**Wall-mounted electric operator for commercial sectional and rolling doors**

**Who it is for**
- Door installers who equip warehouses and workshops.
- The unit sits on the wall, at least 2.4 m up, and turns the spring-balanced door's shaft through a roller chain.
- When the power fails, one person on the floor must be able to free the door and move it by hand.

**What it must fit**
- Supply: 115 V, single phase. Motor: the 1/2 hp, 1,725 rpm, instant-reversing NEMA 56 foot motor that we already buy.
- 3/8 in bolts on either of two patterns: wall 220 x 314 mm, door hood 121 x 140 mm.
- Output: 25.4 mm shaft, 6.35 mm keyways at both ends, axis 86 mm from the wall. Installers fit a sprocket of about 100 mm pitch diameter close to the unit, at either end. The door shaft lies above.
- 1/2 in and 3/4 in conduit.
- 24 V open/close/stop station with hold-to-close, and a safety edge that reverses a closing door.

**Targets**
- 35 to 45 rpm and 60 N m at the output.
- At least 20 output turns between end positions. These are set by hand to within a tenth of a turn, and stay right after the door has been moved by hand.
- Jammed door: no more than 180 N m at the output. If nobody is holding a button, the unit stops within 90 s.
- Release from the floor with at most 100 N. It stays released, and the motor cannot start meanwhile.
- Drive and wiring reachable with the unit on the wall. Whatever swings open holds itself up, and the motor cannot run meanwhile.
- Closed size at most 420 wide, 700 high and 320 mm deep, without anything that hangs down for the user. At most 35 kg.
- Dry rooms, 20 door cycles a day for ten years.

**Business**
- 3,000 a year.
- Factory cost at most US$450, motor included.

---

**What the door asks of a half-horse motor**

The motor gives 373 W / 180.6 rad/s = 2.06 N m. An output near 41 rpm needs a reduction of 42, so 60 N m at the door takes 60 / 42.2 = 1.42 N m before losses. The drive must therefore be at least 69% efficient. A single worm stage at this ratio typically manages about 60%, and it needs a cast, sealed housing. Roller chain wastes less, runs in the open in a dry room and suits the cost aim, so I use a belt and chains. I size the pieces for 70 N m and for the jammed door.

**Three chain stages between two shafts**

A V-belt from a 54 pulley to a 178 pulley gives (178 − 5) / (54 − 5) = 3.53 at the belt's cords. The large pulley already comes within 12.5 mm of the wall, so the belt can't do much more. Chains must supply the other factor of 12.

Two stages would need 14 and 48 teeth. A 48-tooth wheel has a pitch radius of 97, but the output axis is only 86 from the wall. Three stages of 14 to 32 teeth fit, with a tip radius of 68. The speed is 1,725 / 3.53 × (14/32)³ = 40.9 rpm.

The stages run back and forth between two shafts 154 apart, so two wheel pairs idle on oil-filled bushes and no third shaft is needed. Thirteen teeth would be too few: the chain's side plates would reach in to radius 21.6 and hit the 44 hub.

The last chain pulls 70 / 0.0648 = 1.1 kN, so it is the wider ANSI 41 on 6 mm wheels. The others are ANSI 410 on 3 mm wheels.

**Stacking it within 420 x 320**

A motor beside the frames, under one free end of the output shaft, would need 152 for the frames, 192 for the motor and about 100 for the shaft's other end: 444, which is too wide. I hang the motor underneath, on a plate that swings to tension the belt. The controls go in front of the chains, because a 194 wide box beside the 260 wide frame also breaks the width limit.

Two folded 3 mm side frames carry the bearings and the wall flanges. A top brace ties them together and has a 108 x 21 hand hole for lifting. The hood bolts fall between the frames, where no flange can be folded, so four small tabs are welded on.

**Slipping when the door jams**

A capacitor-start motor can pull about 2.5 times its rating before it stalls. That would put some 217 N m on the output, so an overload breaker alone is not enough.

I put a friction clutch in the large belt pulley, where the torque is a twelfth of the output's. Seven disc springs press pulley, phenolic lining and keyed plate together with an estimated 870 N. The lining bears between diameters 72 and 102, so it slips at 0.3 × 870 × 0.0435 = 11.4 N m. Normal running takes about 5 before losses. A 60 s timer breaks the contactor's holding circuits. A second one, started by the safety edge, cuts the reversal that a stuck edge would hold on.

**Letting go from the floor**

The release could sit at the output or on the input shaft. If 60 N m still stood on the door, friction (0.15, at a radius of 17.3) on output dogs would be about 520 N; on the input shaft it is about 44 N. So a keyed sleeve there engages the first sprocket's hub with two dogs, 5 deep. The price is that the hand also turns the chains.

A pull chain draws a cable, which swings a fork and slides the sleeve 8, leaving 3 between the dogs. A drawbar spring then gives further, so that one of the 15.5 pitch links always reaches a keeper on the wall. A switch opens the control circuit once the dogs are clear. Dogs and gaps are 60 and 120 degrees, which leaves 60 degrees of play for re-engagement.

**End positions that follow the door**

Counting on the motor side would lose the position on every release. A small chain from the output shaft turns a threaded shaft instead. Two acetal nuts travel along it and press a spring lever onto limit switches.

A sprung plate sits in one of 14 slots in each nut. Pull it out, and the nut turns by finger. One slot is 1/14 × 9/14 = 0.046 of an output turn.

**A control box that swings clear**

The box pivots on the limit shaft's own axis, so its chain keeps its length while the box swings up 90 degrees. A slotted arm drops a notch over a bolt and props it. A sprung rod latches it shut, and a second switch cuts the control circuit when it opens. That one would still let the motor run with only the cover open, so a third, in series with it on the box's left wall, feels the cover.

The logic is a reversing contactor and three relays. A circuit board would have to be developed and approved for only 3,000 units a year.

**Making three thousand a year**

- Frames, brace, motor plate and brackets are S235 sheet, laser-cut, folded and zinc-plated. Inside radii equal the thickness. The box is 1.5 mm galvanised sheet.
- Sprockets are S355 plates, laser-cut, turned on the sides and welded to turned hubs. One 14-tooth wheel serves three places and one 32-tooth wheel two, which helps the cost.
- The main shafts are C45. The output shaft is plain bar with bought set collars instead of shoulders.
- The clutch pulley is die-cast aluminium, because turning it from solid would cut most of the blank away. It needs even walls, and turning stock on face and bore.
- The cover is injection-moulded flame-retardant PC-ABS with a 2.5 wall. Hinge, ears and screw boss come out of one mould.
- Motor, bearings, chains, belt, bushes, collars and switchgear are bought.

**Order of assembly**

Wheels are welded to their hubs, and the idling ones bushed, then loaded on the shafts. The input shaft goes into the left frame, followed by fork, output shaft, brace and right frame. Next come collars, the three chains, the clutch stack, the motor and the belt. The fitted-out box is hung, and the limit shaft and pivot bushes go in. The limit chain, wiring and cover finish the unit.

**Check against the brief**

- Speed: met, 40.9 rpm within 35 to 45.
- 60 N m: to be tested; it holds if the drive is at least 69% efficient.
- Turns: met. A nut touches its ramp 60 from the middle, so nuts set 72 apart travel at least 48. That is 48 / 1.27 × 9/14 = 24 output turns of the 20 asked.
- Setting: 0.046 turn, and it survives hand operation. A tenth at the door isn't shown: with no brake it runs on after the switch, and a tenth passes in 0.15 s. How far this varies must be worked out and measured.
- Jam torque: to be tested. The estimate is 13 N m with a bedded lining, × 11.9 = 155 N m. It rests on an assumed friction of 0.34, up from 0.3 when new, and leaves out the drag of the washer behind the pulley. Only 180 / 11.9 − 13 = 2.1 N m is left for that, a friction of 0.2 at radius 11.8. Dry steel on aluminium can exceed it, so a low-friction washer is needed.
- Jam time: met. The first 60 s timer ends every latched run, but a safety edge that stays pressed would keep the open coil on past it. The edge's own timer opens that path 60 s after the press, and keeps it open until the edge is let go. Either run thus ends after about 60 s of the 90 allowed.
- Release: 3 + 1.5 × 50 = 78 N by calculation with no torque on the dogs; to be tested with a loaded door. With 60 N m on it, the dogs' 44 N and the key's 0.15 × 5.0 / 0.0123 = 61 N add 105 / 1.5 = 70 N to the 45 that free it unloaded. That misses 100 N, so the fork needs a longer cable arm. The pull chain stays hooked. Play and flex may cut the dogs' clearance to about 1.8, so the interlock is to be tested.
- Access: met. The box props itself at 90 degrees with the control circuit open, and the open cover rests past top centre. The box switch alone would not stop the motor while only the cover is open; the cover switch in series with it does.
- Size: met. 375 of 420 wide, 286 of 320 deep, and about 600 of 700 high with the motor at its lowest.
- Mass: met, about 27 kg of 35.
- Bolt patterns, output shaft and conduit: met. The slots stand 220 x 314 and 121 x 140, and the 25.4 shaft 86 from the wall. The knockouts are 22.2 and 28.6. They sit in the box that swings, so the last stretch of conduit must be flexible.
- Hold-to-close and safety edge: wired in, to be tested.
- Ten years' life: to be tested. Teeth and dogs are not hardened, and the clutch nut has no thread left to follow a worn lining. The shaft's thread must run further in, and wear over 73,000 cycles be worked out.
- Cost: not costed. Chains, shared wheels, plain bar and relay logic serve it. Quotes must show at most US$450 before release.

Weak spots I accept, except where a change is named:
- A full 60 s of slipping may bring the lining to about its 250 °C limit, and a held button bypasses both timers. This need is missed: a speed sensor on the input shaft must stop the motor within seconds of the clutch slipping and bar that direction until its button or edge is let go. The sensor, its target and its relay have to be worked out, and its delay found by test.
- Wall flanges and hood tabs can bend under a jammed door's pull, so they need a load test. This need is missed too: with 27 kg overhead they must first be stiffened to stand 180 / 0.05 = 3,600 N at the sprocket without yielding, at some cost in steel. Each bolt's share of that pull has to be worked out, on both patterns and with the sprocket at either end, and from it the thickness or ribs. The speed sensor, this stiffening, the fork's longer cable arm, the low-friction washer and the longer clutch thread are not in the model below yet, and all hold up its release.
- There is no brake. If a door spring breaks, the door can run the idle drive backwards and drop on someone. The manual and a label, neither made yet, must therefore allow the unit only on doors with a catch of their own that holds them when a spring breaks; a brake on the input shaft would not hold a released door, and would keep a jam's torque on the dogs. The buyer has yet to agree to this limit.
- The limit chain has about 3 of slack and no adjuster.
- The fork rubs lightly in its groove.
- The box latch holds with only about 5 N.

design.py (build123d, millimetres) builds the pieces and their assembly, and ends with product, the parts list, where each made piece names the folder of its shop programs. Its other words: bodies: what moves as one, the first standing still; joins: how the copies of a body hold; joints: a tree, each at 0 in the pose drawn; stops: copies that meet at the end of a range; loops: pins that close a linkage; couples: gears, screws, belts and cables; followers: pushed along until they touch; springs: their two ends; cables: drawn only; order: each copy with the way it comes from, and how far; show: about six seconds of the product at work; stands: false if it is held, hung or bolted down; mounted: what a wall, door or bench holds; comes_out: pulls right out; along: threaded on before the wire is fixed; in_place: wound, tied or threaded where it sits; limbs: a latch, tab or flap that bends as part of its piece; yearly: how many are made in a year; spec: the ratings, loads, sizes and flows of such a product. Part 1 of 3:

FILE: design.py
"""Jackshaft door operator: V-belt, slip clutch, three chain stages, pull-chain disconnect, hinged control box."""
from math import acos, atan2, ceil, cos, degrees, dist, radians, sin, tan

from build123d import *

# x runs along the shafts, the wall is y = 0, heights count from the frames' lower edge; a pair is (y, z).
LIFT = 341  # frames' lower edge above the end of the pull chain
PLATE, SHEET, STRIP = 3, 1.5, 0.5  # frame steel, box steel, spring strip
STRIP_BEND = 2

# Frames and brace
HEIGHT, INSIDE, FLANGE_X = 394, 73, 130
OUTSIDE = INSIDE + PLATE
STEP_Y, STEP_X, EAR_R = -174, 101, 13
OUTPUT, INPUT, PIVOT = (-86, 308), (-101.5, 154.5), (-194, 377)
KEYHOLE_X, KEYHOLE_Z, KEYHOLE_RISE = 110, (19.5, 333.5), 38.5
HOOD_X, HOOD_Z, BOLT_SLOT = 60.5, (78, 218), 11
LOCKING_Z = 226  # a 7/16 in hole in each flange keeps the unit from climbing its keyholes
BRACE_BOLTS = [(-22, 377), (-104.5, 377)]
BRACE_TAB, BRACE_BACK, BRACE_FRONT, HANDLE = (-75.5, 25), -9.5, -121, (54, -26, -47)
SQUARE = 8.8  # takes the neck of an M8 carriage bolt
BRACKET_SCREWS, ARM_PIN = [(-130, 202.5), (-63, 202.5)], (-133, 251)
SPARE_HOLES = [(-120, 202.5), (-73, 202.5), (-133, 282.5), (-143, 282.5)]
TIE_SLOT_Z = (149, 162)
FRAME_EARTH = (-132, 142)  # in the left frame
HARNESS_D, HARNESS_AT = 9.5, [(-155, 130), (-155, 110)]  # two ties on the left frame aim the harness's loop past the drive
LEAD_D, LEAD_AT = 6, (INPUT[0], 120)  # a third holds the disconnect switch's sleeved leads under the input shaft
TIE_PITCH = 10  # of the two holes that each tie runs through

# Motor: NEMA 56 frame
TILT, SWING, MOTOR_PIVOT, CRADLE = 28, 114.5, (-19, 15), 23
MOTOR_D, MOTOR_X, MOTOR_Y, SHAFT_HEIGHT = 160, (-76, 116), -67.5, 88.9
FOOT_X, FOOT_Y, MOTOR_SHAFT_END = (52.6, -23.6), 61.9, -141
BELT_X, BELT_TOP, BELT_DEPTH, GROOVE_ANGLE = -124, 12.7, 8, 18  # 4L section
PULLEY_D, MOTOR_PULLEY_D, GROOVE_DEPTH = 178, 54, 11
BELT_SLACK = 6  # the clamp bolts also rise in the frames, which frees 16 of belt to roll it on by hand

# Shafts and chains
OUTPUT_D, OUTPUT_X, OUTPUT_KEY, KEYWAY_X, CROSS_HOLE_X = 25.4, (-178, 197), 6.35, (-95, 37), -38
JOURNAL, IDLER_SEAT, DOG_SEAT, PLAY, SLIDE_PLAY = 15.875, 19.05, 22, 0.03, 0.1
BUSH_FIT, BUSH_BORE = 0.05, 0.07  # oil-filled bushes as sold, over their nominal sizes; pressed in, the bore closes 0.04 and runs with 0.06 of play
WELD_GAP = 0.2  # a laser-cut bore over its spigot
INPUT_X = -178
INPUT_STEPS = [(JOURNAL - PLAY, 110), (DOG_SEAT - SLIDE_PLAY, 80.3), (IDLER_SEAT - PLAY, 55.7), (JOURNAL - PLAY, 26)]
OUTPUT_BEARING, INPUT_BEARING = 50.8, 34.93
PITCH, ROLLER, SMALL, LARGE, LIMIT_TEETH = 12.7, 7.75, 14, 32, 9
NARROW, WIDE, LINK_HEIGHT = (3.18, 1.1, 10.2), (6.25, 1.3, 14), 9.8  # ANSI 410 and 41 chain: between the plates, plate, over the pins
TOOTH_RELIEF, TOOTH_TIP, TOOTH_CHAMFER = 0.1, 3.2, (4.4, 0.75)  # ISO 606: off each face of the plate; over the pitch circle; high, deep
STAGE_X, LIMIT_X = (23, 38, 55), 119.5  # the reduction stands as far right as the connecting links allow, their clips facing left
FINAL_KEY, THRUST_X = 23, (28.6, 66.4)
HUB_D, SPIGOT, HUB_CHAMFER, WELD_CHAMFER = 44, 38, 0.5, 1.5
HUBS = {  # where it starts, its bore, and its steps as (diameter, length)
    "first": (7, 25.4, [(HUB_D, 14.5), (SPIGOT, 7)]),
    "upper": (17.5, 31.75, [(SPIGOT, 7), (HUB_D, 12), (SPIGOT, 3.2)]),
    "lower": (30.2, 25.4, [(SPIGOT, 9.3), (HUB_D, 12.5), (SPIGOT, 14.3)]),
    "final": (40, OUTPUT_D, [(HUB_D, 12), (SPIGOT, 11.5)]),
    "drive": (102, OUTPUT_D, [(HUB_D, 16), (SPIGOT, 3)]),
    "limit": (103.1, 9.5, [(22, 14.9), (14, 3)]),
    "clutch": (-137, JOURNAL, [(25, 3), (30, 15)]),
}
SET_SCREW_Z = 7.5

# Clutch
PULLEY_X, PULLEY_HUB, LINING_D = -112, 22, 102
LINING_BAND, LINING_RELIEF = 72, 0.75  # the lining bears only outside this diameter
CLUTCH_THREAD, CLUTCH_PITCH = 23, 1.411  # 5/8-18 UNF
CLUTCH_KEY = (4.76, 12, -145)

# Disconnect
DOG_X, DOG_STROKE, DOG_DEPTH = -42, 8, 5
DOG_ANGLE = 60  # two dogs on the sleeve and two on the hub leave as much again of play, so they drop right in at full speed
DOG_STEPS, DOG_GROOVE = [(31, 21), (HUB_D, 33)], (34, 4.4, 30.8)  # the fork's groove: root, width, start
DOG_KEY = (6, 25, -12)
DOG_SPRING, DOG_SPRING_X = (37, 2.5, 30, 47), -51  # outside, wire, fitted, free; its seat on the collar
FORK_X = DOG_X + DOG_GROOVE[2] + DOG_GROOVE[1] / 2
FORK_PIN, FORK_Y, FORK_W, BRIDGE_Z = (FORK_X - 16, 214), -94, 49, 229.5  # the pin is (x, z)
FORK_STOP = FORK_X - 14.25  # the sheave bracket's end, in line with the cable, takes the hand's pull
CABLE, SHEAVE_X, SHEAVE_R = (-15, 125), -58, 9.5
SHEAVE_Z = CABLE[1] - SHEAVE_R
SHEAVE_SCREWS = [(-37, SHEAVE_Z), (-49, SHEAVE_Z)]
INTERLOCK, INTERLOCK_REACH = (-34, 150), 16.9  # (x, z); the fork reaches it only once the dogs are clear, so the motor can turn them in again
INTERLOCK_HOLES = [(-5.15, 11.1), (5.15, -11.1)]  # V3 micro switch
LINK_PITCH, LINKS = 15.5, 12
DRAWBAR, DRAWBAR_LOOP, OVER_TRAVEL = (19, 1.8, 80), 14, 50  # outside, wire, fitted length (82 free); 28 of its travel free the door, and the rest reaches the keeper's next link

# Control box and cover
BOX_X, BOX_BACK, BOX_TOP, KINK_Z, BOX_BOTTOM = 97, -179, 391, 81, -4
FLOOR_Y = BOX_BACK - SHEET
FRONT, SHOULDER_Z, BROW_R, CROWN_R, BROW_ANGLE = -284, 303, 106, 52, 55
WALL, COVER_X, COVER_BOTTOM, SKIRT, DEEP_SKIRT = 2.5, 101.5, -5.5, 13, 19.5
HINGE, KNUCKLE_R, KNUCKLE_X, COVER_EAR_X = (-184, 400), 5.5, 85, 93.5
RIB_Z, RIB_PITCH, RIBS, RIB_HEIGHT = 297, 37.5, 5, 2
SEAT, PULL_ANGLE, RECESS_BLEND = (-273, 18), 45, 3  # under the closing screw's head
KNOCKOUTS, KNOCKOUT_D = [(-233.5, 339), (-248, 301)], (28.6, 22.2)  # 3/4 and 1/2 in conduit
SIDE_HOLES = [(-217.5, 275.5, 5), (-260.5, 275.5, 5), (-217.5, 232.5, 5), (-260.5, 232.5, 5), (-239, 243.5, 3.5), (-251.5, 121, 4)]
BREAKER, EARTH, RADIO, RADIO_SCREWS = (-219.5, 196), (-212, 226.5), (-258, 171.5), 44.5
ROD, ROD_D, ROD_X, ROD_STROKE = (-188.5, 96), 6.35, 111, 9
CLIP_X, CLIP_GROOVE, LATCH_REACH, LATCH_SWING = 94.5, (4, 0.75), 56, 10.5
ARM_PIVOT, ARM_X, BOX_SWING = (-163, 283), -66, 90
ARM_RIVETS = [(-47, ARM_PIVOT[1]), (-47, ARM_PIVOT[1] + 28)]
PILOT = 2.7  # for 3.5 tapping screws
COVER_SWITCH = (-261, 70)  # V3 micro switch on the left wall, pressed by the cover's front; both walls are punched for it

# Limits
LIMIT_D, LIMIT_THREAD, LIMIT_JOURNAL, BUSH_D = 12.7, 1.27, 9.5, 14.3  # 1/2-20 UNF
BOX_PIVOT_D = BUSH_D + 0.1  # reamed; the box swings on the bushes, which are pressed into the frames
LIMIT_START, LIMIT_FLAT = -113, (4, 8)  # the flat under the set screw: from the axis, length
LIMIT_STEPS = [(LIMIT_JOURNAL - PLAY, 39), (LIMIT_D, 148), (LIMIT_JOURNAL - PLAY, 47)]
CAM_X, CAM_TRAVEL, CAM_D, CAM_W, CAM_SLOTS = 36, 30, 23, 8, 14
RETAINER_ANGLE, RETAINER_R, RETAINER_SLOT, STOP_SCREW = 18, (9, 32), (15, 38.5), (38, 4)
RETAINER_SPRING = (86, 368.8, 37)  # x, z, fitted length
LEVER_Z, SWITCH_X, SWITCH_Z, SWITCH_SCREWS, SWITCH_W, PLUNGER = 360, 52, 347, 25.4, 17, 8
LEVER_LIFT, LEVER_RAMP = 4, (57, 69, 78)
# The four switches are alike, and a locked screw in the lever sets the gap over each: open, close, advance open, advance close.
# Advance open trips about 200 of door before its limit, which outlasts a radio pulse; advance close about 60. The gaps allow for the lever's twist
SWITCH_GAPS = (1.1, 1, 0.2, 0.5)
LEVER_SCREWS, LATCH_SCREWS = [(-17, 351), (17, 351)], [(-5.5, 117), (5.5, 117)]
SWITCH_TABS = {"com": -15, "no": 0, "nc": 15}

# Switchgear on the back of the box: middle (x, z), size, screw holes, terminals
POLES = ["A1", "13", "1", "3", "5", "A2", "14", "2", "4", "6"]
CONTACTOR = {f"{side}{name}": (x + 8.5 * (k % 5 - 2), 22 - 44 * (k // 5)) for side, x in (("open", -22.5), ("close", 22.5)) for k, name in enumerate(POLES)}
RELAY = {name: (14 * (k % 2) - 7, 12 - 8 * (k // 2)) for k, name in enumerate(["nc", "no", "com", "com2", "no2", "nc2", "a", "b"])}
UNITS = {
    "contactor": ((-8, 247), (90, 58, 52), [(-50, 0), (50, 0)], CONTACTOR),
    "reverse": ((66, 298), (28, 36, 36), [(0, -23), (0, 23)], RELAY),
    "run": ((66, 238), (28, 36, 36), [(0, -23), (0, 23)], RELAY),
    "edge": ((16, 306), (28, 36, 36), [(0, -23), (0, 23)], RELAY),
    "transformer": ((25, 185), (60, 50, 52), [(-36, 0), (36, 0)], {"live": (-12, 17), "neutral": (12, 17), "hot": (-12, -17), "common": (12, -17)}),
    "fuse": ((-36, 175), (14, 40, 16), [(0, -25), (0, 25)], {"a": (0, 14), "b": (0, -14)}),
    "door": ((-82, 130), (16, 28, 24), [(15, -8), (15, 8)], {"a": (0, 8), "b": (0, -8)}),
}
TERMINALS = {name: (11 * k - 60.5, 0) for k, name in enumerate([*"123456789", "PE", "L", "N"])}
STRIP_DOWN, STRIP_SCREWS = 55, [(-72, 0), (72, 0)]
GLAND = (-15, 318)


# ---- Places

def side(x):
    """Sketch plane across the shafts."""
    return Plane.YZ.offset(x)


def front(y):
    """Sketch plane parallel to the wall, facing the room."""
    return Plane.XZ.offset(-y)


def on(axis, x, turn=0, way=1):
    """A round piece on a shaft line, its z pointing right (way = 1) or left."""
    return side(x).location * Pos(*axis) * Rot(0, 0, turn) * Rot(90 - 90 * way, 0, 0)


def floor(x, z, up=0):
    """On the inside of the box's back."""
    return front(FLOOR_Y - up).location * Pos(x, z)


def toward(start, length, angle):
    return start[0] + length * cos(radians(angle)), start[1] + length * sin(radians(angle))


def pitch_radius(teeth):
    return PITCH / 2 / sin(radians(180 / teeth))


def wrap(a, ra, b, rb):
    """Direction from wheel a to wheel b, and half the angle that a band wraps round b."""
    return degrees(atan2(b[1] - a[1], b[0] - a[0])), degrees(acos((ra - rb) / dist(a, b)))


def chain_run(a, za, b, zb, links):
    """Pins of a chain round two sprockets, and the angle of one seated roller on each."""
    ra, rb = pitch_radius(za), pitch_radius(zb)
    line, half = wrap(a, ra, b, rb)
    on_a, on_b = za * (180 - half) / 180, zb * half / 180
    free = (links - on_a - on_b) / 2

    def pin(k):
        if k <= on_a:
            return toward(a, ra, line + half + k * 360 / za)
        if 0 <= k - on_a - free <= on_b:
            return toward(b, rb, line - half + (k - on_a - free) * 360 / zb)
        angle, part = (line - half, k - on_a) if k < on_a + free else (line + half, links - k)
        return tuple(p + (q - p) * part / free for p, q in zip(toward(a, ra, angle), toward(b, rb, angle)))

    return [pin(k) for k in range(links)], line + half, line - half + (ceil(on_a + free) - on_a - free) * 360 / zb


UP_CHAIN, DOWN_CHAIN = chain_run(INPUT, SMALL, OUTPUT, LARGE, 48), chain_run(OUTPUT, SMALL, INPUT, LARGE, 48)
LIMIT_CHAIN = chain_run(OUTPUT, SMALL, PIVOT, LIMIT_TEETH, 32)
MOTOR_PLATE = Pos(0, *MOTOR_PIVOT) * Rot(-TILT, 0, 0)
MOTOR = MOTOR_PLATE * Pos(0, MOTOR_Y, -CRADLE - SHAFT_HEIGHT)
MOTOR_AXIS = (MOTOR.position.Y, MOTOR.position.Z)
PLATE_BOLTS = [MOTOR_PIVOT, toward(MOTOR_PIVOT, SWING, 180 - TILT)]
SLOPE = Pos(0, BOX_BACK, KINK_Z) * Rot(45, 0, 0) * Pos(0, 0, SHEET)  # inside of the box's slanted bottom
TERMINAL_STRIP = SLOPE * Pos(0, -STRIP_DOWN)
CLOSING = Pos(0, *SEAT) * Rot(PULL_ANGLE, 0, 0)
BOSS = (SLOPE.inverse() * CLOSING).position.Z
RETAINER = Pos(0, *PIVOT) * Rot(RETAINER_ANGLE, 0, 0)
STOP_AT = toward(toward(PIVOT, STOP_SCREW[0], 180 + RETAINER_ANGLE), STOP_SCREW[1], 270 + RETAINER_ANGLE)
BROW = (FRONT + BROW_R, SHOULDER_Z)
CROWN = toward(BROW, BROW_R - CROWN_R, 180 - BROW_ANGLE)
ARM_ANGLE = wrap(ARM_PIVOT, 0, ARM_PIN, 0)[0]
ARM_REACH = dist((PIVOT[0] + ARM_PIVOT[1] - PIVOT[1], PIVOT[1] - ARM_PIVOT[0] + PIVOT[0]), ARM_PIN)
INTERLOCK_AT = front(FORK_Y + FORK_W / 2 + 0.5 + PLATE).location * Pos(*INTERLOCK) * Rot(180, 0, 0)
COVER_SWITCH_AT = on(COVER_SWITCH, SHEET - BOX_X, 180)  # x runs toward the cover's front
CHAIN_TOP = Pos(SHEAVE_X - SHEAVE_R, CABLE[0], LINKS * LINK_PITCH + 5 - LIFT)
PULL_SPRING = CHAIN_TOP * Pos(0, 0, DRAWBAR_LOOP - 3.3)
SWITCHES = [floor(way * SWITCH_X, SWITCH_Z, up) for up in (0, SWITCH_W) for way in (-1, 1)]
ADJUSTERS = [place * Pos(0, LEVER_Z - SWITCH_Z, SWITCH_W / 2) * Rot(-90, 0, 0) for place in SWITCHES]  # on the lever's underside
HARNESS_TIES = [Pos(HARNESS_D / 2 - INSIDE, *p) * Rot(180, 0, 0) for p in HARNESS_AT]  # z runs along the cable
LEAD_TIE = Pos(LEAD_D / 2 - INSIDE, *LEAD_AT) * Rot(-90, 0, 0)
TIE_HOLES = [tuple((tie * Pos(0, way * TIE_PITCH / 2)).position)[1:] for tie in (*HARNESS_TIES, LEAD_TIE) for way in (1, -1)]


# ---- Shapes that several pieces share

def outline(*corners):
    """A polygon; a corner with a third number is rounded by it."""
    with BuildSketch() as sketch:
        Polygon(*[c[:2] for c in corners], align=None)
        for c in corners:
            if len(c) == 3:
                fillet(sketch.vertices().sort_by_distance((*c[:2], 0))[0], c[2])
    return sketch.sketch


def folded(points, t, r=None):
    """Section of bent sheet: one face follows the points, the metal lies to their left."""
    points, r = [Vector(p) for p in points], r or t
    ways = [(b - a).normalized() for a, b in zip(points, points[1:])]
    near, far = [], []
    for p, a, b in zip(points, ways[:1] + ways, ways + ways[-1:]):
        q = p + Vector(0, 0, t).cross(a + b) / (1 + a.dot(b))
        turn = a.cross(b).Z
        radii = ((), ()) if abs(turn) < 1e-6 else ((r + t,), (r,)) if turn > 0 else ((r,), (r + t,))
        near.append((p.X, p.Y, *radii[0]))
        far.append((q.X, q.Y, *radii[1]))
    return outline(*near, *far[::-1])


def prism(plane, sketch, length, both=False):
    with BuildPart() as part:
        with BuildSketch(plane):
            add(sketch)
        extrude(amount=length, both=both)
    return part.part


def turned(*corners):
    """A round piece from its half section, as (radius, z)."""
    with BuildPart() as part:
        with BuildSketch(Plane.XZ):
            add(outline(*corners))
        revolve(axis=Axis.Z)
    return part.part


def stepped(steps, bore=0, edge=HUB_CHAMFER, start=0):
    """Steps of (diameter, length) along z, chamfered at both ends."""
    corners, z = [], start
    for d, length in steps:
        corners += [(d / 2, z), (d / 2, z := z + length)]
    first, last = corners[0][0], corners[-1][0]
    return turned((bore / 2, start), (first - edge, start), (first, start + edge), *corners[1:-1], (last, z - edge), (last - edge, z), (bore / 2, z))


def ring(bore, d, length, start=0):
    return turned((bore / 2, start), (d / 2, start), (d / 2, start + length), (bore / 2, start + length))


def keyway(bore, key):
    """The slot in a hub, toward +x."""
    return prism(Plane.XY, outline((0, -key / 2), (keyway_top(bore, key), -key / 2), (keyway_top(bore, key), key / 2), (0, key / 2)), 100, both=True)


def keyway_top(bore, key):
    return round(bore / 2 + key / 2 - 0.2, 1)


def keyseat_floor(d, key):
    return round(d / 2 - key / 2 - 0.3, 1)


def keyseat(d, key, length, middle):
    """A round-ended seat in a shaft, toward +x."""
    with BuildPart() as part:
        with BuildSketch(side(keyseat_floor(d, key))):
            with Locations((0, middle)):
                SlotOverall(length, key, rotation=90)
        extrude(amount=key)
    return part.part


def radial(z, d):
    """A hole from the axis toward +x."""
    return side(0).location * Pos(0, z) * ring(0, d, 40)


# ---- Frame

def frame(extra_holes=()):
    nose, bend = PIVOT[0] - EAR_R, OUTSIDE + PLATE
    tab_y, tab_w = BRACE_TAB
    with BuildPart() as part:
        with BuildSketch():
            add(folded([(FLANGE_X, 0), (INSIDE, 0), (INSIDE, STEP_Y - PLATE), (STEP_X - PLATE, STEP_Y - PLATE), (STEP_X - PLATE, nose)], PLATE))
        extrude(amount=HEIGHT)
        with BuildSketch(side(0)):  # side outline, with the ramp that leads the holding rod to its notch
            add(outline((1, 0), (1, HEIGHT), (-121, HEIGHT, 4), (-125, 388, 3), (-162, 388, 16), (-162, 356, 5), (PIVOT[0] + EAR_R, 356),
                        (PIVOT[0] + EAR_R, PIVOT[1]), (nose, PIVOT[1]), (nose, 101, 10), (ROD[0] - 3, 92), (ROD[0] - 3, 86), (-162, 86), (-26, 0, 10)))
            with Locations(PIVOT):
                Circle(EAR_R)
                Circle(BUSH_D / 2, mode=Mode.SUBTRACT)
            with Locations((ROD[0], ROD[1] - 10)):
                SlotCenterToCenter(20, 6.8, rotation=90, mode=Mode.SUBTRACT)
            with Locations((tab_y, HEIGHT)):
                Rectangle(tab_w + 0.4, 2 * PLATE, mode=Mode.SUBTRACT)
        extrude(amount=FLANGE_X, mode=Mode.INTERSECT)
        with BuildSketch(side(INSIDE)):
            for place, d in (OUTPUT, OUTPUT_BEARING), (INPUT, INPUT_BEARING):
                with Locations(place):
                    Circle(d / 2)
            with Locations(*BRACE_BOLTS):
                Rectangle(SQUARE, SQUARE)
            for place, slack in zip(PLATE_BOLTS, (0, BELT_SLACK)):
                with Locations(toward(place, slack / 2, 90 - TILT)):
                    Rectangle(SQUARE, SQUARE + slack, rotation=-TILT)
            with Locations(*BRACKET_SCREWS, *SPARE_HOLES, *extra_holes):
                Circle(2.75)
            with Locations(ARM_PIN):
                Circle(3.15)
            with Locations(*[(0, z) for z in HOOD_Z]):  # openings at the hood tabs
                SlotOverall(100, 45)
        extrude(amount=bend - INSIDE, mode=Mode.SUBTRACT)
        with BuildSketch(front(0)):  # wall flange: corners, waist and keyholes
            with Locations((FLANGE_X, HEIGHT / 2)):
                Rectangle(60, HEIGHT)
            add(outline((90, 0), (FLANGE_X, 0, 13), (FLANGE_X, 117, 13), (104, 117, 12), (104, 193, 12), (FLANGE_X, 193, 13), (FLANGE_X, HEIGHT, 13), (90, HEIGHT)), mode=Mode.SUBTRACT)
            for z in KEYHOLE_Z:
                with Locations((KEYHOLE_X, z)):
                    Circle(9.5)
                with Locations((KEYHOLE_X, z + KEYHOLE_RISE / 2)):
                    SlotCenterToCenter(KEYHOLE_RISE, BOLT_SLOT, rotation=90)
            with Locations((KEYHOLE_X, LOCKING_Z)):
                Circle(5.55)
        extrude(amount=PLATE, mode=Mode.SUBTRACT)
        with BuildSketch(side(STEP_X - 2 * PLATE)):  # two tie slots round the front bend
            with Locations(*[(nose + 24, z) for z in TIE_SLOT_Z]):
                SlotOverall(40, 6.5)
        extrude(amount=2 * PLATE, mode=Mode.SUBTRACT)
        with BuildSketch(front(STEP_Y)):
            with Locations(*[(STEP_X, z) for z in TIE_SLOT_Z]):
                SlotOverall(28, 6.5)
        extrude(amount=PLATE, mode=Mode.SUBTRACT)
    return part.part


def make_right_frame():
    return frame()

def make_left_frame():
    return frame([*SHEAVE_SCREWS, FRAME_EARTH, *TIE_HOLES]).mirror(Plane.YZ)


def make_hood_tab():
    root = OUTSIDE + PLATE - HOOD_X
    with BuildPart() as part:  # a brake can't leave it standing across the wall bend, so it is welded on
        with BuildSketch():
            SlotOverall(51, 36.5)
            with Locations((root, 0)):
                Rectangle(root, 36.5, align=(Align.MAX, Align.CENTER))
                Rectangle(root, 36.5, align=(Align.MIN, Align.CENTER), mode=Mode.SUBTRACT)
            SlotOverall(26, BOLT_SLOT, mode=Mode.SUBTRACT)
        extrude(amount=PLATE / 2, both=True)
    return part.part

def make_brace():
    flat, low = INSIDE - 2 * PLATE, 369.5
    half, back, lip = HANDLE
    with BuildPart() as part:
        add(prism(side(0), folded([(BRACE_BACK, HEIGHT), (BRACE_FRONT, HEIGHT), (BRACE_FRONT, low)], PLATE), flat, both=True))
        add(prism(front(BRACE_BACK), folded([(INSIDE, low), (INSIDE, HEIGHT), (-INSIDE, HEIGHT), (-INSIDE, low)], PLATE), 30))  # rear ears
        add(prism(Plane.XY.offset(low), folded([(-INSIDE, -93), (-INSIDE, BRACE_FRONT), (INSIDE, BRACE_FRONT), (INSIDE, -93)], PLATE), 385 - low))  # front ears
        with BuildSketch(Plane.XY.offset(HEIGHT)):  # edges and tabs that bear on the frames
            with Locations((0, -77.5)):
                Rectangle(2 * INSIDE, 69)
            with Locations((0, BRACE_TAB[0])):
                Rectangle(2 * OUTSIDE, BRACE_TAB[1])
        extrude(amount=-PLATE)
        add(prism(front(BRACE_FRONT), outline((-63, low - 1), (63, low - 1), (63, 378, 5), (-63, 378, 5)), -PLATE), mode=Mode.SUBTRACT)  # clears the final chain
        with BuildSketch(Plane.XY.offset(HEIGHT)):  # hand hole, its front edge folded down
            add(outline((-half, lip - 2 * PLATE), (half, lip - 2 * PLATE), (half, back, 4), (-half, back, 4)))
        extrude(amount=-PLATE, mode=Mode.SUBTRACT)
        add(prism(side(0), folded([(lip, HEIGHT - 16), (lip, HEIGHT), (lip - 9, HEIGHT)], PLATE), half - PLATE, both=True))
        with BuildSketch(side(0)):
            with Locations(*BRACE_BOLTS):
                Rectangle(SQUARE, SQUARE)
        extrude(amount=INSIDE, both=True, mode=Mode.SUBTRACT)
    return part.part


def make_motor_plate():
    half, back, length = OUTSIDE + PLATE, 10, 166
    foot = 2 * PLATE - CRADLE
    with BuildPart() as part:
        add(prism(front(back), folded([(-half, 50), (-half, -CRADLE), (half, -CRADLE), (half, 50)], PLATE), length))
        with BuildSketch(side(0)):  # cheeks, with the pivot hole and the arc that tightens the belt
            add(outline((back, -CRADLE), (back, 9.5, 6), (-113.5, 44, 7), (back - length, foot + 3), (back - length, -CRADLE)))
            Circle(SQUARE / 2, mode=Mode.SUBTRACT)
            with BuildLine(mode=Mode.PRIVATE) as arc:
                CenterArc((0, 0), SWING, 165.5, 16.5)
            SlotArc(arc.wire(), SQUARE, mode=Mode.SUBTRACT)
        extrude(amount=half, both=True, mode=Mode.INTERSECT)
        with BuildSketch(Plane.XY.offset(-CRADLE)):
            with Locations((0, MOTOR_Y)), GridLocations(70, 2 * FOOT_Y, 2, 2):
                SlotOverall(58, SQUARE)
        extrude(amount=PLATE, mode=Mode.SUBTRACT)
    return part.part


# ---- Drive

def make_output_shaft():
    start, end = OUTPUT_X
    with BuildPart() as part:
        add(stepped([(OUTPUT_D - PLAY, end - start)], edge=2, start=start))
        for inner, outer in zip(KEYWAY_X, (start - 5, end + 5)):  # 1/4 in keyways for the door's drive sprocket
            add(keyseat(OUTPUT_D, OUTPUT_KEY, abs(outer - inner), (outer + inner) / 2), mode=Mode.SUBTRACT)
        with Locations((0, 0, CROSS_HOLE_X)):
            Cylinder(4, OUTPUT_D, rotation=(90, 0, 0), mode=Mode.SUBTRACT)
    return part.part


def make_input_shaft():
    with BuildPart() as part:
        add(stepped(INPUT_STEPS, edge=1.2, start=INPUT_X))  # the lathe leaves a centre hole in each end
        add(keyseat(JOURNAL, *CLUTCH_KEY), mode=Mode.SUBTRACT)
        add(keyseat(DOG_SEAT, *DOG_KEY), mode=Mode.SUBTRACT)
    return part.part


def sprocket_blank(teeth, thickness, spigot):
    """Plate wheel for 1/2 in roller chain, with the tooth gap of ISO 606; a roller seat lies on +x."""
    r, seat, half, flank = pitch_radius(teeth), 0.51 * ROLLER, 65 - 45 / teeth, 0.15 * ROLLER * (teeth + 2)
    with BuildSketch() as gap:
        with BuildLine():
            bottom = CenterArc((0, 0), seat, 180, -half)
            rise = JernArc(bottom @ 1, bottom % 1, flank, degrees(7 / flank))
            Line(rise @ 1, (PITCH, 0))
            mirror(about=Plane.XZ)
        make_face()
    with BuildPart() as part:
        with BuildSketch():
            Circle(r + TOOTH_TIP)
            with PolarLocations(r, teeth):
                add(gap.sketch, mode=Mode.SUBTRACT)
            Circle((spigot + WELD_GAP) / 2, mode=Mode.SUBTRACT)
        extrude(amount=thickness / 2, both=True)
    return part.part


def tooth_side(teeth):
    """A wheel's turned side, from the tips inward, as (radius, depth under the plate's face)."""
    r, (high, deep) = pitch_radius(teeth), TOOTH_CHAMFER
    return [(r + TOOTH_TIP + high / 4, TOOTH_RELIEF + 1.25 * deep), (r + TOOTH_TIP - high, TOOTH_RELIEF), (r - 6, TOOTH_RELIEF), (r - 6.5, 0)]


def sprocket(teeth, thickness, spigot):
    cut = [(r, thickness / 2 - depth) for r, depth in tooth_side(teeth)]
    with BuildPart() as part:
        add(sprocket_blank(teeth, thickness, spigot))
        waste = turned(*cut, (cut[0][0], thickness))
        add([waste, waste.mirror(Plane.XY)], mode=Mode.SUBTRACT)
    return part.part


def make_small_sprocket():
    return sprocket(SMALL, PLATE, SPIGOT)


def make_large_sprocket():
    return sprocket(LARGE, PLATE, SPIGOT)


def make_small_final_sprocket():
    return sprocket(SMALL, 2 * PLATE, SPIGOT)


def make_large_final_sprocket():
    return sprocket(LARGE, 2 * PLATE, SPIGOT)


def make_limit_sprocket():
    return sprocket(LIMIT_TEETH, PLATE, HUBS["limit"][2][-1][0])


def dog_gaps(depth):
    """The two gaps, toward +x and -x, that leave two dogs with radial flanks."""
    with BuildPart() as part:
        with BuildSketch():
            with PolarLocations(0, 2):
                Polygon(*[toward((0, 0), r, way * (90 - DOG_ANGLE / 2)) for r, way in ((5, -1), (60, -1), (60, 1), (5, 1))], align=None)
        extrude(amount=depth, both=True)
    return part.part


def hub(name, key=0, screw=0, dogs=0, edge=HUB_CHAMFER):
    _, bore, steps = HUBS[name]
    with BuildPart() as part:
        add(stepped(steps, bore, edge))
        if key:
            add(keyway(bore, key), mode=Mode.SUBTRACT)
        if screw:
            add(radial(SET_SCREW_Z, screw), mode=Mode.SUBTRACT)
        if dogs:
            add(dog_gaps(dogs), mode=Mode.SUBTRACT)
    return part.part


def make_first_hub():
    return hub("first", dogs=DOG_DEPTH)


def make_upper_hub():
    return hub("upper", edge=WELD_CHAMFER)  # the small sprocket's weld fills the chamfer and is dressed flush


def make_lower_hub():
    return hub("lower")


def make_final_hub():
    return hub("final", key=OUTPUT_KEY, screw=6)


def make_drive_hub():
    return hub("drive", key=OUTPUT_KEY, screw=6)


def make_limit_hub():
    return hub("limit", screw=5)


def make_clutch_hub():
    return hub("clutch", key=CLUTCH_KEY[0])


def make_clutch_plate():
    return ring(HUBS["clutch"][2][0][0] + WELD_GAP, LINING_D, PLATE)


def make_friction_disc():
    bore, band, rim, low, high = (JOURNAL + 0.4) / 2, LINING_BAND / 2, LINING_D / 2, LINING_RELIEF, PLATE - LINING_RELIEF
    return turned((bore, low), (band - 3, low), (band, 0), (rim, 0), (rim, PLATE), (band, PLATE), (band - 3, high), (bore, high))


def vee(depth):
    """Half the width of the belt's groove at a depth."""
    return BELT_TOP / 2 - depth * tan(radians(GROOVE_ANGLE))


def make_clutch_pulley():
    rim, mid, face = PULLEY_D / 2, PULLEY_X - BELT_X, PULLEY_HUB
    root, lip, web = rim - GROOVE_DEPTH, vee(0) + 2.5, 1.75
    with BuildPart() as part:
        add(turned((IDLER_SEAT / 2, 0), (14, 0), (14.8, face - 4, 2), (52, face - 4, 4), (66, mid - web, 4), (root - 3, mid - web, 2),
                   (root - 2, mid - vee(GROOVE_DEPTH) - 2, 2), (rim, mid - lip), (rim, mid - vee(0)), (root, mid - vee(GROOVE_DEPTH), 1),
                   (root, mid + vee(GROOVE_DEPTH), 1), (rim, mid + vee(0)), (rim, mid + lip), (root - 2, mid + vee(GROOVE_DEPTH) + 2, 2),
                   (root - 3, mid + web, 2), (66, mid + web, 4), (52, face), (IDLER_SEAT / 2, face)))
    return part.part


# ---- Disconnect

def make_dog_sleeve():
    with BuildPart() as part:
        add(stepped(DOG_STEPS, DOG_SEAT))
        add(ring(DOG_GROOVE[0], HUB_D, *DOG_GROOVE[1:]), mode=Mode.SUBTRACT)
        add(keyway(DOG_SEAT, DOG_KEY[0] + 0.1), mode=Mode.SUBTRACT)
        with Locations((0, 0, sum(length for _, length in DOG_STEPS))):
            add(dog_gaps(DOG_DEPTH + 0.5), mode=Mode.SUBTRACT)
    return part.part


def make_fork():
    near, far = FORK_Y - FORK_W / 2, FORK_Y + FORK_W / 2
    x, z = FORK_PIN
    y, level, tongue = INPUT[0], INPUT[1] + 1, 7
    with BuildPart() as part:
        add(prism(Plane.XY.offset(z - 10), folded([(x - 10, near), (FORK_X + PLATE / 2, near), (FORK_X + PLATE / 2, far), (x - 10, far)], PLATE), 20))
        with BuildSketch(side(FORK_X)):
            add(outline((near + 6, z + 10), (near + 6, 195, 6), (y - 35, 175, 10), (y - 35, level - tongue / 2, 3), (y, level - tongue / 2), (-80, 140),
                        (CABLE[0] + 7, CABLE[1] - 9, 6), (CABLE[0] + 7, CABLE[1] + 6, 6), (-48, 199, 8), (far - 6, 199, 2), (far - 6, z + 10)))
            with Locations((y, level)):  # a yoke round the sleeve, with two tongues in its groove
                Circle(HUB_D / 2 + 2, mode=Mode.SUBTRACT)
                Rectangle(HUB_D + 6, tongue)
                Rectangle(DOG_GROOVE[0] + 1, tongue, mode=Mode.SUBTRACT)
            with Locations(CABLE):
                Circle(1.6, mode=Mode.SUBTRACT)
        extrude(amount=PLATE / 2, both=True)
        with BuildSketch(front(0)):
            with Locations(FORK_PIN):
                Circle(3.15)
        extrude(amount=200, mode=Mode.SUBTRACT)
    return part.part


def make_fork_bracket():
    near, far = FORK_Y - FORK_W / 2 - 0.5 - PLATE, FORK_Y + FORK_W / 2 + 0.5 + PLATE
    top, (x, z) = BRIDGE_Z + PLATE, FORK_PIN
    (first, level), (second, _) = BRACKET_SCREWS
    with BuildPart() as part:
        add(prism(front(far - 6), folded([(INSIDE, level), (INSIDE, top), (x - 12, top)], PLATE), far - near - 12))
        add(prism(side(x - 12), folded([(far, z - 20), (far, top), (near, top), (near, z - 10)], PLATE), 20))
        with BuildSketch(front(far)):  # leg for the interlock switch
            left, right, low = INTERLOCK[0] - 10, INTERLOCK[0] + 10, INTERLOCK[1] - 16
            add(outline((x - 12, z - 20), (left, low + 36, 5), (left, low, 3), (right, low, 3), (right, low + 36), (x + 8, z - 20)))
        extrude(amount=PLATE)
        with BuildSketch(side(INSIDE)):
            with Locations(((first + second) / 2, level)):
                RectangleRounded(second - first + 16, 20, 5)
        extrude(amount=-PLATE)
        with BuildSketch(side(INSIDE)):
            with Locations(*BRACKET_SCREWS):
                Circle(2.75)
        extrude(amount=-PLATE, mode=Mode.SUBTRACT)
        with BuildSketch(front(0)):
            with Locations(FORK_PIN):
                Circle(3.15)
        extrude(amount=200, mode=Mode.SUBTRACT)
        with Locations(INTERLOCK_AT), Locations(*INTERLOCK_HOLES):
            Cylinder(1.5, 2 * PLATE, mode=Mode.SUBTRACT)
    return part.part


def make_sheave_bracket():
    face = CABLE[0] - 5
    with BuildPart() as part:
        add(prism(Plane.XY.offset(SHEAVE_Z - 10), folded([(FORK_STOP, face), (-INSIDE, face), (-INSIDE, SHEAVE_SCREWS[1][0] - 8)], PLATE), 20))
        with BuildSketch(side(-INSIDE)):
            with Locations(*SHEAVE_SCREWS):
                Circle(2.75)
        extrude(amount=PLATE, mode=Mode.SUBTRACT)
        with BuildSketch(front(face)):
            with Locations((SHEAVE_X, SHEAVE_Z)):
                Circle(2.5)
        extrude(amount=PLATE, mode=Mode.SUBTRACT)
    return part.part


# ---- Control box

def brow_line(inset):
    """The cover's front and rounded top, so far inside its skin."""
    with BuildLine() as line:
        Line((FRONT + inset, COVER_BOTTOM), (FRONT + inset, SHOULDER_Z))
        CenterArc(BROW, BROW_R - inset, 180, -BROW_ANGLE)
        crown = CenterArc(CROWN, CROWN_R - inset, 180 - BROW_ANGLE, BROW_ANGLE - 90)
        Line(crown @ 1, (HINGE[0] - 7, (crown @ 1).Y))
    return line.wire()


def box_side():
    edge, inset = BOX_BACK - 2 * SHEET, WALL + 0.3
    top = CROWN[1] + CROWN_R - inset
    with BuildSketch() as sketch:
        with BuildLine():
            add(brow_line(inset))
            Polyline((HINGE[0] - 7, top), (edge, top), (edge, KINK_Z - 2 * SHEET), (BOX_BACK - KINK_Z + COVER_BOTTOM, COVER_BOTTOM), (FRONT + inset, COVER_BOTTOM))
        make_face()
        with Locations((0, BOX_BOTTOM)):
            Rectangle(600, 10, align=(Align.CENTER, Align.MAX), mode=Mode.SUBTRACT)
        with Locations(HINGE):
            Circle(KNUCKLE_R)
            Circle(1.9, mode=Mode.SUBTRACT)
        switch_holes = [(COVER_SWITCH[0] - a, COVER_SWITCH[1] - b, 3.4) for a, b in INTERLOCK_HOLES]
        for y, z, d in *SIDE_HOLES, *switch_holes, (*PIVOT, BOX_PIVOT_D), (*BREAKER, 11.2), (*EARTH, 4.3), (*STOP_AT, 3.3):
            with Locations((y, z)):
                Circle(d / 2, mode=Mode.SUBTRACT)
        with Locations((-209, 127)):
            Rectangle(8, 8, rotation=25, mode=Mode.SUBTRACT)
        with Locations((ROD[0], ROD[1] - ROD_STROKE / 2)):
            SlotOverall(ROD_STROKE + ROD_D, ROD_D + 0.55, rotation=90, mode=Mode.SUBTRACT)
        with Locations(toward(PIVOT, sum(RETAINER_SLOT) / 2, 180 + RETAINER_ANGLE)):
            Rectangle(RETAINER_SLOT[1] - RETAINER_SLOT[0], SHEET + 0.3, rotation=RETAINER_ANGLE, mode=Mode.SUBTRACT)
        with BuildSketch(mode=Mode.PRIVATE) as knockout:  # two rings, each hanging on two bridges, and a slot to prise by
            for d in KNOCKOUT_D:
                Circle(d / 2)
                Circle(d / 2 - SHEET, mode=Mode.SUBTRACT)
            Rectangle(SHEET, 30, mode=Mode.SUBTRACT)
            Rectangle(10, SHEET)
        with Locations(*KNOCKOUTS):
            add(knockout.sketch, mode=Mode.SUBTRACT)
    return sketch.sketch


def make_box():
    flat, lip = BOX_X - 2 * SHEET, [(FRONT + WALL + 0.3, BOX_BOTTOM), (BOX_BACK - KINK_Z + BOX_BOTTOM, BOX_BOTTOM)]
    with BuildPart() as part:
        add(prism(side(0), folded([*lip, (BOX_BACK, KINK_Z), (BOX_BACK, BOX_TOP)], SHEET), flat, both=True))
        add(prism(side(0), folded([*lip, (BOX_BACK - 4, KINK_Z - 4)], SHEET), BOX_X - SHEET - 0.5, both=True))
        corners = [(BOX_X, BOX_BACK - 4), (BOX_X, BOX_BACK), (-BOX_X, BOX_BACK), (-BOX_X, BOX_BACK - 4)]
        add(prism(Plane.XY.offset(KINK_Z + 4), folded(corners, SHEET), BOX_TOP - KINK_Z - 4))
        wall = box_side()
        add([prism(side(x), wall, SHEET) for x in (-BOX_X, BOX_X - SHEET)])
        with BuildSketch(side(BOX_X)):  # window for the radio terminals
            with Locations(RADIO):
                Rectangle(14, 36)
                with GridLocations(0, RADIO_SCREWS, 1, 2):
                    Circle(PILOT / 2)
        extrude(amount=-SHEET, mode=Mode.SUBTRACT)
        with BuildSketch(front(BOX_BACK)):
            for middle, _, screws, _ in UNITS.values():
                with Locations(middle), Locations(*screws):
                    Circle(PILOT / 2)
            with Locations(*LATCH_SCREWS):
                Circle(PILOT / 2)
            with Locations((0, SWITCH_Z)), GridLocations(2 * SWITCH_X, 0, 2, 1), GridLocations(SWITCH_SCREWS, 0, 2, 1):
                Circle(2.15)
            with Locations(*LEVER_SCREWS):
                Circle(2.15)
            with Locations((0, RETAINER_SPRING[1])), GridLocations(2 * RETAINER_SPRING[0], 4, 2, 2):  # eyes for the springs' hooks
                Circle(1)
            for place, d in (GLAND, 16.3), (UNITS["door"][0], 7), *[(p, 4.1) for p in ARM_RIVETS]:
                with Locations(place):
                    Circle(d / 2)
        extrude(amount=SHEET, mode=Mode.SUBTRACT)
        with Locations(*[TERMINAL_STRIP * Pos(p) for p in STRIP_SCREWS]):
            Cylinder(PILOT / 2, 2 * SHEET, mode=Mode.SUBTRACT)
        with Locations(CLOSING * Pos(0, 0, -BOSS)):
            Cylinder(2.7, 2 * SHEET, mode=Mode.SUBTRACT)
    return part.part


def cover_skin(inset):
    """The cover as a solid body, so far inside its skin."""
    def section(ahead):
        half, lean = COVER_X - inset, tan(radians(2))
        top, nose = inset - ahead, half - (DEEP_SKIRT - inset + ahead) * lean
        return outline((-nose, FRONT + top, 3.5 - inset), (nose, FRONT + top, 3.5 - inset), (half + 10 * lean, FRONT + DEEP_SKIRT + 10), (-half - 10 * lean, FRONT + DEEP_SKIRT + 10))

    with BuildPart() as ribs:
        with BuildSketch(front(FRONT + 3.5 + inset)):
            with Locations((0, RIB_Z - (RIBS - 1) * RIB_PITCH / 2)), GridLocations(2 * COVER_X, RIB_PITCH, 2, RIBS):
                SlotOverall(54 - inset, 21 - inset)
        extrude(amount=3.5 + RIB_HEIGHT, taper=54)
        add(prism(Plane.XY, section(RIB_HEIGHT), HEIGHT), mode=Mode.INTERSECT)
    with BuildPart() as recess:
        with BuildSketch(Plane(CLOSING).offset(40)):
            add(outline((-17 - inset, -40), (17 + inset, -40), (17 + inset, 12 + inset, 15 + inset), (-17 - inset, 12 + inset, 15 + inset)))
        extrude(amount=-40 - inset, taper=6)
        fillet(recess.faces().sort_by(Axis(CLOSING))[0].edges(), 3 + inset)
    with BuildPart() as part:
        with BuildSketch(Plane.XY.offset(COVER_BOTTOM)):
            add(section(0))
        sweep(path=side(0) * brow_line(0))
        add(ribs.part)
        add(recess.part, mode=Mode.SUBTRACT)
        mouth = part.faces().sort_by_distance((0, FRONT + inset, HEIGHT / 2))[0].inner_wires()[0]
        fillet(mouth.edges(), RECESS_BLEND - inset)
    return part.part


SKIRT_EDGE = [(FRONT + SKIRT, SHOULDER_Z), toward(BROW, BROW_R - DEEP_SKIRT, 172), toward(BROW, BROW_R - DEEP_SKIRT, 113), (-203, 391), (HINGE[0] - 7, 392)]


def behind_skirt():
    """What lies behind the edge of the cover's skirts, seen from the side."""
    with BuildSketch() as sketch:
        with BuildLine():
            Polyline((0, COVER_BOTTOM), (FRONT + SKIRT, COVER_BOTTOM), *SKIRT_EDGE[:2])
            RadiusArc(*SKIRT_EDGE[1:3], BROW_R - DEEP_SKIRT)
            Polyline(*SKIRT_EDGE[2:], (0, SKIRT_EDGE[-1][1]), (0, COVER_BOTTOM))
        make_face()
    return sketch.sketch


def hinge_pins(way):
    """Holes for a hinge screw: clear through the ear, a pilot in the knuckle."""
    return on(HINGE, 0, way=way) * turned((0, 70), (1.2, 70), (1.4, KNUCKLE_X + 2), (1.85, KNUCKLE_X + 2), (2.4, 140), (0, 140))


def closing_pin():
    return CLOSING * turned((0, 0), (2.3, 0), (2.2, -WALL), (0, -WALL))

def make_cover():
    top = CROWN[1] + CROWN_R
    y, z = HINGE
    with BuildPart() as part:
        add(cover_skin(0))
        add(cover_skin(WALL), mode=Mode.SUBTRACT)
        add([prism(side(way * 90), behind_skirt(), way * 20) for way in (-1, 1)], mode=Mode.SUBTRACT)
        with BuildSketch(side(0)):  # knuckle bar
            add(outline((y - 9, top - WALL), (y - 7, top - WALL), toward(HINGE, KNUCKLE_R, 238), HINGE, toward(HINGE, KNUCKLE_R, 145), (y - 6.5, top + 0.6), (y - 9, top)))
            with Locations(HINGE):
                Circle(KNUCKLE_R)
        extrude(amount=KNUCKLE_X, both=True)
        with BuildSketch(Plane(Pos(0, *HINGE) * Rot(PULL_ANGLE, 0, 0)).offset(-8)):  # cored from behind
            RectangleRounded(144, 6.4, 1.5)
        extrude(amount=10, taper=2, mode=Mode.SUBTRACT)
        with BuildSketch(side(-COVER_EAR_X), side(COVER_EAR_X)):  # ears with their gussets
            add(outline((y - 25, top - 1), (y - 7, top - WALL), toward(HINGE, KNUCKLE_R, 238), HINGE, toward(HINGE, KNUCKLE_R, 125), (y - 10, top + 1.8, 15), (y - 25, top)))
            with Locations(HINGE):
                Circle(KNUCKLE_R)
        extrude(amount=1.25, both=True)
        with Locations(CLOSING):  # boss that stands on the box, hollow for the screw's clip
            add(turned((4.3, -WALL), (4.3, -1), (6.6, -1), (6.3, -BOSS), (4.6, -BOSS)))
        add([closing_pin(), hinge_pins(-1), hinge_pins(1)], mode=Mode.SUBTRACT)
    return part.part

def make_holding_rod():
    groove = CLIP_GROOVE[1]
    end = ROD_X - CLIP_X - groove
    return stepped([(ROD_D, end), CLIP_GROOVE, (ROD_D, 2 * CLIP_X), CLIP_GROOVE, (ROD_D, end)], start=-ROD_X)


def make_latch_spring():
    grip = ROD_D / 2 - 0.075
    foot, reach, under = FLOOR_Y - STRIP, FLOOR_Y - LATCH_REACH, ROD[1] - grip - STRIP
    with BuildPart() as part:
        points = [(foot, LATCH_SCREWS[0][1] + 6), (foot, under + 15), (reach, under + 15), (reach, under), (ROD[0], under)]
        add(prism(side(0), folded(points, STRIP, STRIP_BEND), 11, both=True))
        with BuildSketch(front(ROD[0])):  # its end is curled round the rod
            with Locations((0, under + STRIP / 2)):
                Rectangle(22, STRIP)
        revolve(axis=Axis((0, *ROD), (1, 0, 0)), revolution_arc=250)
        with BuildSketch(front(FLOOR_Y)):
            with Locations(*LATCH_SCREWS):
                Circle(1.9)
        extrude(amount=STRIP, mode=Mode.SUBTRACT)
    return part.part


def make_holding_arm():
    with BuildPart() as part:
        with BuildSketch():
            add(outline((-9, -9, 8), (ARM_REACH + 11, -9, 5), (ARM_REACH + 11, 15, 5), (ARM_REACH - 12, 15, 5), (ARM_REACH - 24, 9, 5), (-9, 9, 8)))
            Circle(3.15, mode=Mode.SUBTRACT)
            with Locations(((ARM_REACH + 36) / 2, 0)):
                SlotCenterToCenter(ARM_REACH - 36 - 0.3, 6.3, mode=Mode.SUBTRACT)
            with Locations((ARM_REACH - 0.15, 3)):  # the notch drops over the bolt and props the box
                SlotCenterToCenter(6, 6.3, rotation=90, mode=Mode.SUBTRACT)
        extrude(amount=PLATE)
    return part.part


def make_arm_bracket():
    x = ARM_X + PLATE + 0.3
    with BuildPart() as part:
        add(prism(Plane.XY.offset(ARM_PIVOT[1] - 10), folded([(x, ARM_PIVOT[0] + 9), (x, BOX_BACK), (ARM_RIVETS[1][0] + 10, BOX_BACK)], PLATE), 48))
        with BuildSketch(side(x)):
            with Locations(ARM_PIVOT):
                Circle(3.15)
        extrude(amount=PLATE, mode=Mode.SUBTRACT)
        with BuildSketch(front(BOX_BACK)):
            with Locations(*ARM_RIVETS):
                Circle(2.05)
        extrude(amount=-PLATE, mode=Mode.SUBTRACT)
    return part.part


# ---- Limits

def make_limit_shaft():
    height, length = LIMIT_FLAT
    with BuildPart() as part:
        add(stepped(LIMIT_STEPS, start=LIMIT_START))
        with Locations((height, 0, HUBS["limit"][0] + SET_SCREW_Z)):
            Box(LIMIT_D, LIMIT_D, length, align=(Align.MIN, Align.CENTER, Align.CENTER), mode=Mode.SUBTRACT)
    return part.part


def make_cam_nut(bore=LIMIT_D):
    r, w = CAM_D / 2, CAM_W / 2
    with BuildPart() as part:
        add(turned((bore / 2, -w - 3), (8.3, -w - 3), (8.5, -w), (r - 1, -w), (r, 1 - w), (r, w - 1), (r - 1, w), (8.5, w), (8.3, w + 3), (bore / 2, w + 3)))
        with BuildSketch():
            with PolarLocations(r, CAM_SLOTS):
                RectangleRounded(2 * (r - RETAINER_R[0] + 0.3), SHEET + 0.4, 0.4)
        extrude(amount=CAM_W, both=True, mode=Mode.SUBTRACT)
    return part.part


def make_retaining_plate():
    inner, outer = RETAINER_R
    x, _, length = RETAINER_SPRING
    hook = (PIVOT[0] - FLOOR_Y + length) / cos(radians(RETAINER_ANGLE)) + 0.25
    with BuildPart() as part:
        with BuildSketch():
            with Locations((0, -(inner + outer) / 2)):
                Rectangle(2 * (BOX_X - SHEET - 0.3), outer - inner)
            with Locations((0, -(RETAINER_SLOT[0] + outer) / 2)):  # tongues that run in the box's slots
                Rectangle(2 * BOX_X + 3, outer - RETAINER_SLOT[0])
            with GridLocations(2 * x, 0, 2, 1):  # room and eyes for the springs
                Rectangle(7, 2 * hook, mode=Mode.SUBTRACT)
                with Locations((0, -hook - 2.8)):
                    Circle(1, mode=Mode.SUBTRACT)
            with Locations((0, 9 - outer)), GridLocations(110, 0, 2, 1):  # finger holes
                SlotOverall(24, 11, mode=Mode.SUBTRACT)
        extrude(amount=SHEET / 2, both=True)
    return part.part


def make_switch_lever():
    top = PIVOT[1] - CAM_D / 2 + LEVER_LIFT - STRIP
    ramp = list(zip(LEVER_RAMP, (LEVER_Z, top, top)))
    edge, (screw_x, screw_z) = FLOOR_Y - STRIP - STRIP_BEND, LEVER_SCREWS[1]
    with BuildPart() as part:
        add(prism(front(edge - 1), folded([(-x, z) for x, z in ramp[::-1]] + ramp, STRIP, STRIP_BEND), 28))
        add(prism(side(0), folded([(FLOOR_Y, screw_z), (FLOOR_Y, LEVER_Z + STRIP), (edge - 5, LEVER_Z + STRIP)], STRIP, STRIP_BEND), 12, both=True))
        with BuildSketch(front(FLOOR_Y)):  # foot
            with Locations((0, screw_z)):
                RectangleRounded(2 * screw_x + 12, 11, 2)
            with Locations(*LEVER_SCREWS):
                Circle(2.15, mode=Mode.SUBTRACT)
        extrude(amount=STRIP)
        with Locations(*ADJUSTERS):
            Cylinder(1.6, 2 * STRIP, mode=Mode.SUBTRACT)
    return part.part


# ---- Bought parts

def make_motor():
    r, (left, right) = MOTOR_D / 2, MOTOR_X
    with BuildPart() as part:
        with Locations(on((0, 0), 0)):
            add(turned((JOURNAL / 2, left - 16), (22.5, left - 16), (22.5, left), (r, left), (r, right), (22.5, right), (22.5, right + 17), (0, right + 17), (0, left + 20), (JOURNAL / 2, left + 20)))
        with BuildSketch(side(-30)):  # capacitor cover
            with Locations(toward((0, 0), 71.5, -45)):
                SlotCenterToCenter(60, 57, rotation=-45)
        extrude(amount=133)
        feet = [(-76, SHAFT_HEIGHT), (-48, SHAFT_HEIGHT), (-36, 68), (36, 68), (48, SHAFT_HEIGHT), (76, SHAFT_HEIGHT)]
        with BuildPart():
            add(prism(side(-40), folded(feet[::-1], PLATE), 108))
            add(prism(front(0), outline((-40, 90), (-40, 84), (2, 62), (26, 62), (68, 84), (68, 90)), r, both=True), mode=Mode.INTERSECT)
        with Locations(*[(x, y, SHAFT_HEIGHT) for x in FOOT_X for y in (-FOOT_Y, FOOT_Y)]):
            Cylinder(4.35, 2 * PLATE, mode=Mode.SUBTRACT)
        with Locations((-45, -r, 0)):  # lead outlet
            Cylinder(9, 12, rotation=(90, 0, 0))
    return part.part


def make_motor_shaft():
    with BuildPart() as part:
        add(ring(0, JOURNAL - PLAY, MOTOR_X[0] + 20 - MOTOR_SHAFT_END, MOTOR_SHAFT_END))
        add(keyseat(JOURNAL, CLUTCH_KEY[0], 30, BELT_X + 7), mode=Mode.SUBTRACT)
    return part.part


def make_motor_pulley():
    r, root = MOTOR_PULLEY_D / 2, MOTOR_PULLEY_D / 2 - GROOVE_DEPTH
    with BuildPart() as part:
        add(turned((JOURNAL / 2, -22), (16.2, -22), (16.2, -9), (r, -9), (r, -vee(0)), (root, -vee(GROOVE_DEPTH)), (root, vee(GROOVE_DEPTH)), (r, vee(0)), (r, 9), (JOURNAL / 2, 9)))
        add([keyway(JOURNAL, CLUTCH_KEY[0]), radial(-15, 6)], mode=Mode.SUBTRACT)
    return part.part


def make_belt():
    big, small = PULLEY_D / 2, MOTOR_PULLEY_D / 2
    line, half = wrap(INPUT, big, MOTOR_AXIS, small)
    with BuildLine() as path:
        a = CenterArc(INPUT, big, line + half, 360 - 2 * half)
        b = CenterArc(MOTOR_AXIS, small, line - half, 2 * half)
        Line(a @ 1, b @ 0)
        Line(b @ 1, a @ 0)
    with BuildPart() as part:
        with BuildSketch(Plane(a @ 0, x_dir=(0, 0, 1), z_dir=a % 0)):
            Polygon((-vee(0), 0), (vee(0), 0), (vee(BELT_DEPTH), -BELT_DEPTH), (-vee(BELT_DEPTH), -BELT_DEPTH), align=None)
        sweep(path=path.wire(), is_frenet=False)
    return part.part


def chain(pins, size):
    width, plate, over = size
    with BuildSketch() as link:
        Rectangle(PITCH, 6.5, align=(Align.MIN, Align.CENTER))
        with Locations((0, 0), (PITCH, 0)):
            Circle(LINK_HEIGHT / 2)
        fillet(link.vertices().filter_by_position(Axis.X, 1, PITCH - 1).filter_by(lambda v: abs(v.Y) > 1), 3)
    leaf, end = prism(Plane.XY, link.sketch, plate / 2, both=True), (3.6, (over - width) / 2)
    pin = stepped([end, (ROLLER, width), end], edge=0.3, start=-over / 2)
    with BuildPart() as part:
        leaves = [Pos(*a, way * ((width + plate) / 2 + k % 2 * (plate + 0.1))) * Rot(0, 0, wrap(a, 0, b, 0)[0]) * leaf for k, (a, b) in enumerate(zip(pins, pins[1:] + pins[:1])) for way in (-1, 1)]
        add(leaves + [Pos(*p) * pin for p in pins])
    return part.part


def make_drawbar():
    """A wire loop whose legs pass through the pull spring and hook over its far end."""
    r, hook = DRAWBAR[0] / 2, DRAWBAR[2] + 1
    with BuildPart() as part:
        with BuildLine(Plane.XZ) as path:
            FilletPolyline((-r, hook), (-4.5, hook), (-4.5, -DRAWBAR_LOOP), (4.5, -DRAWBAR_LOOP), (4.5, hook), (r, hook), radius=3)
        with BuildSketch(side(-r)):
            with Locations((0, hook)):
                Circle(1)
        sweep(path=path.wire())
    return part.part
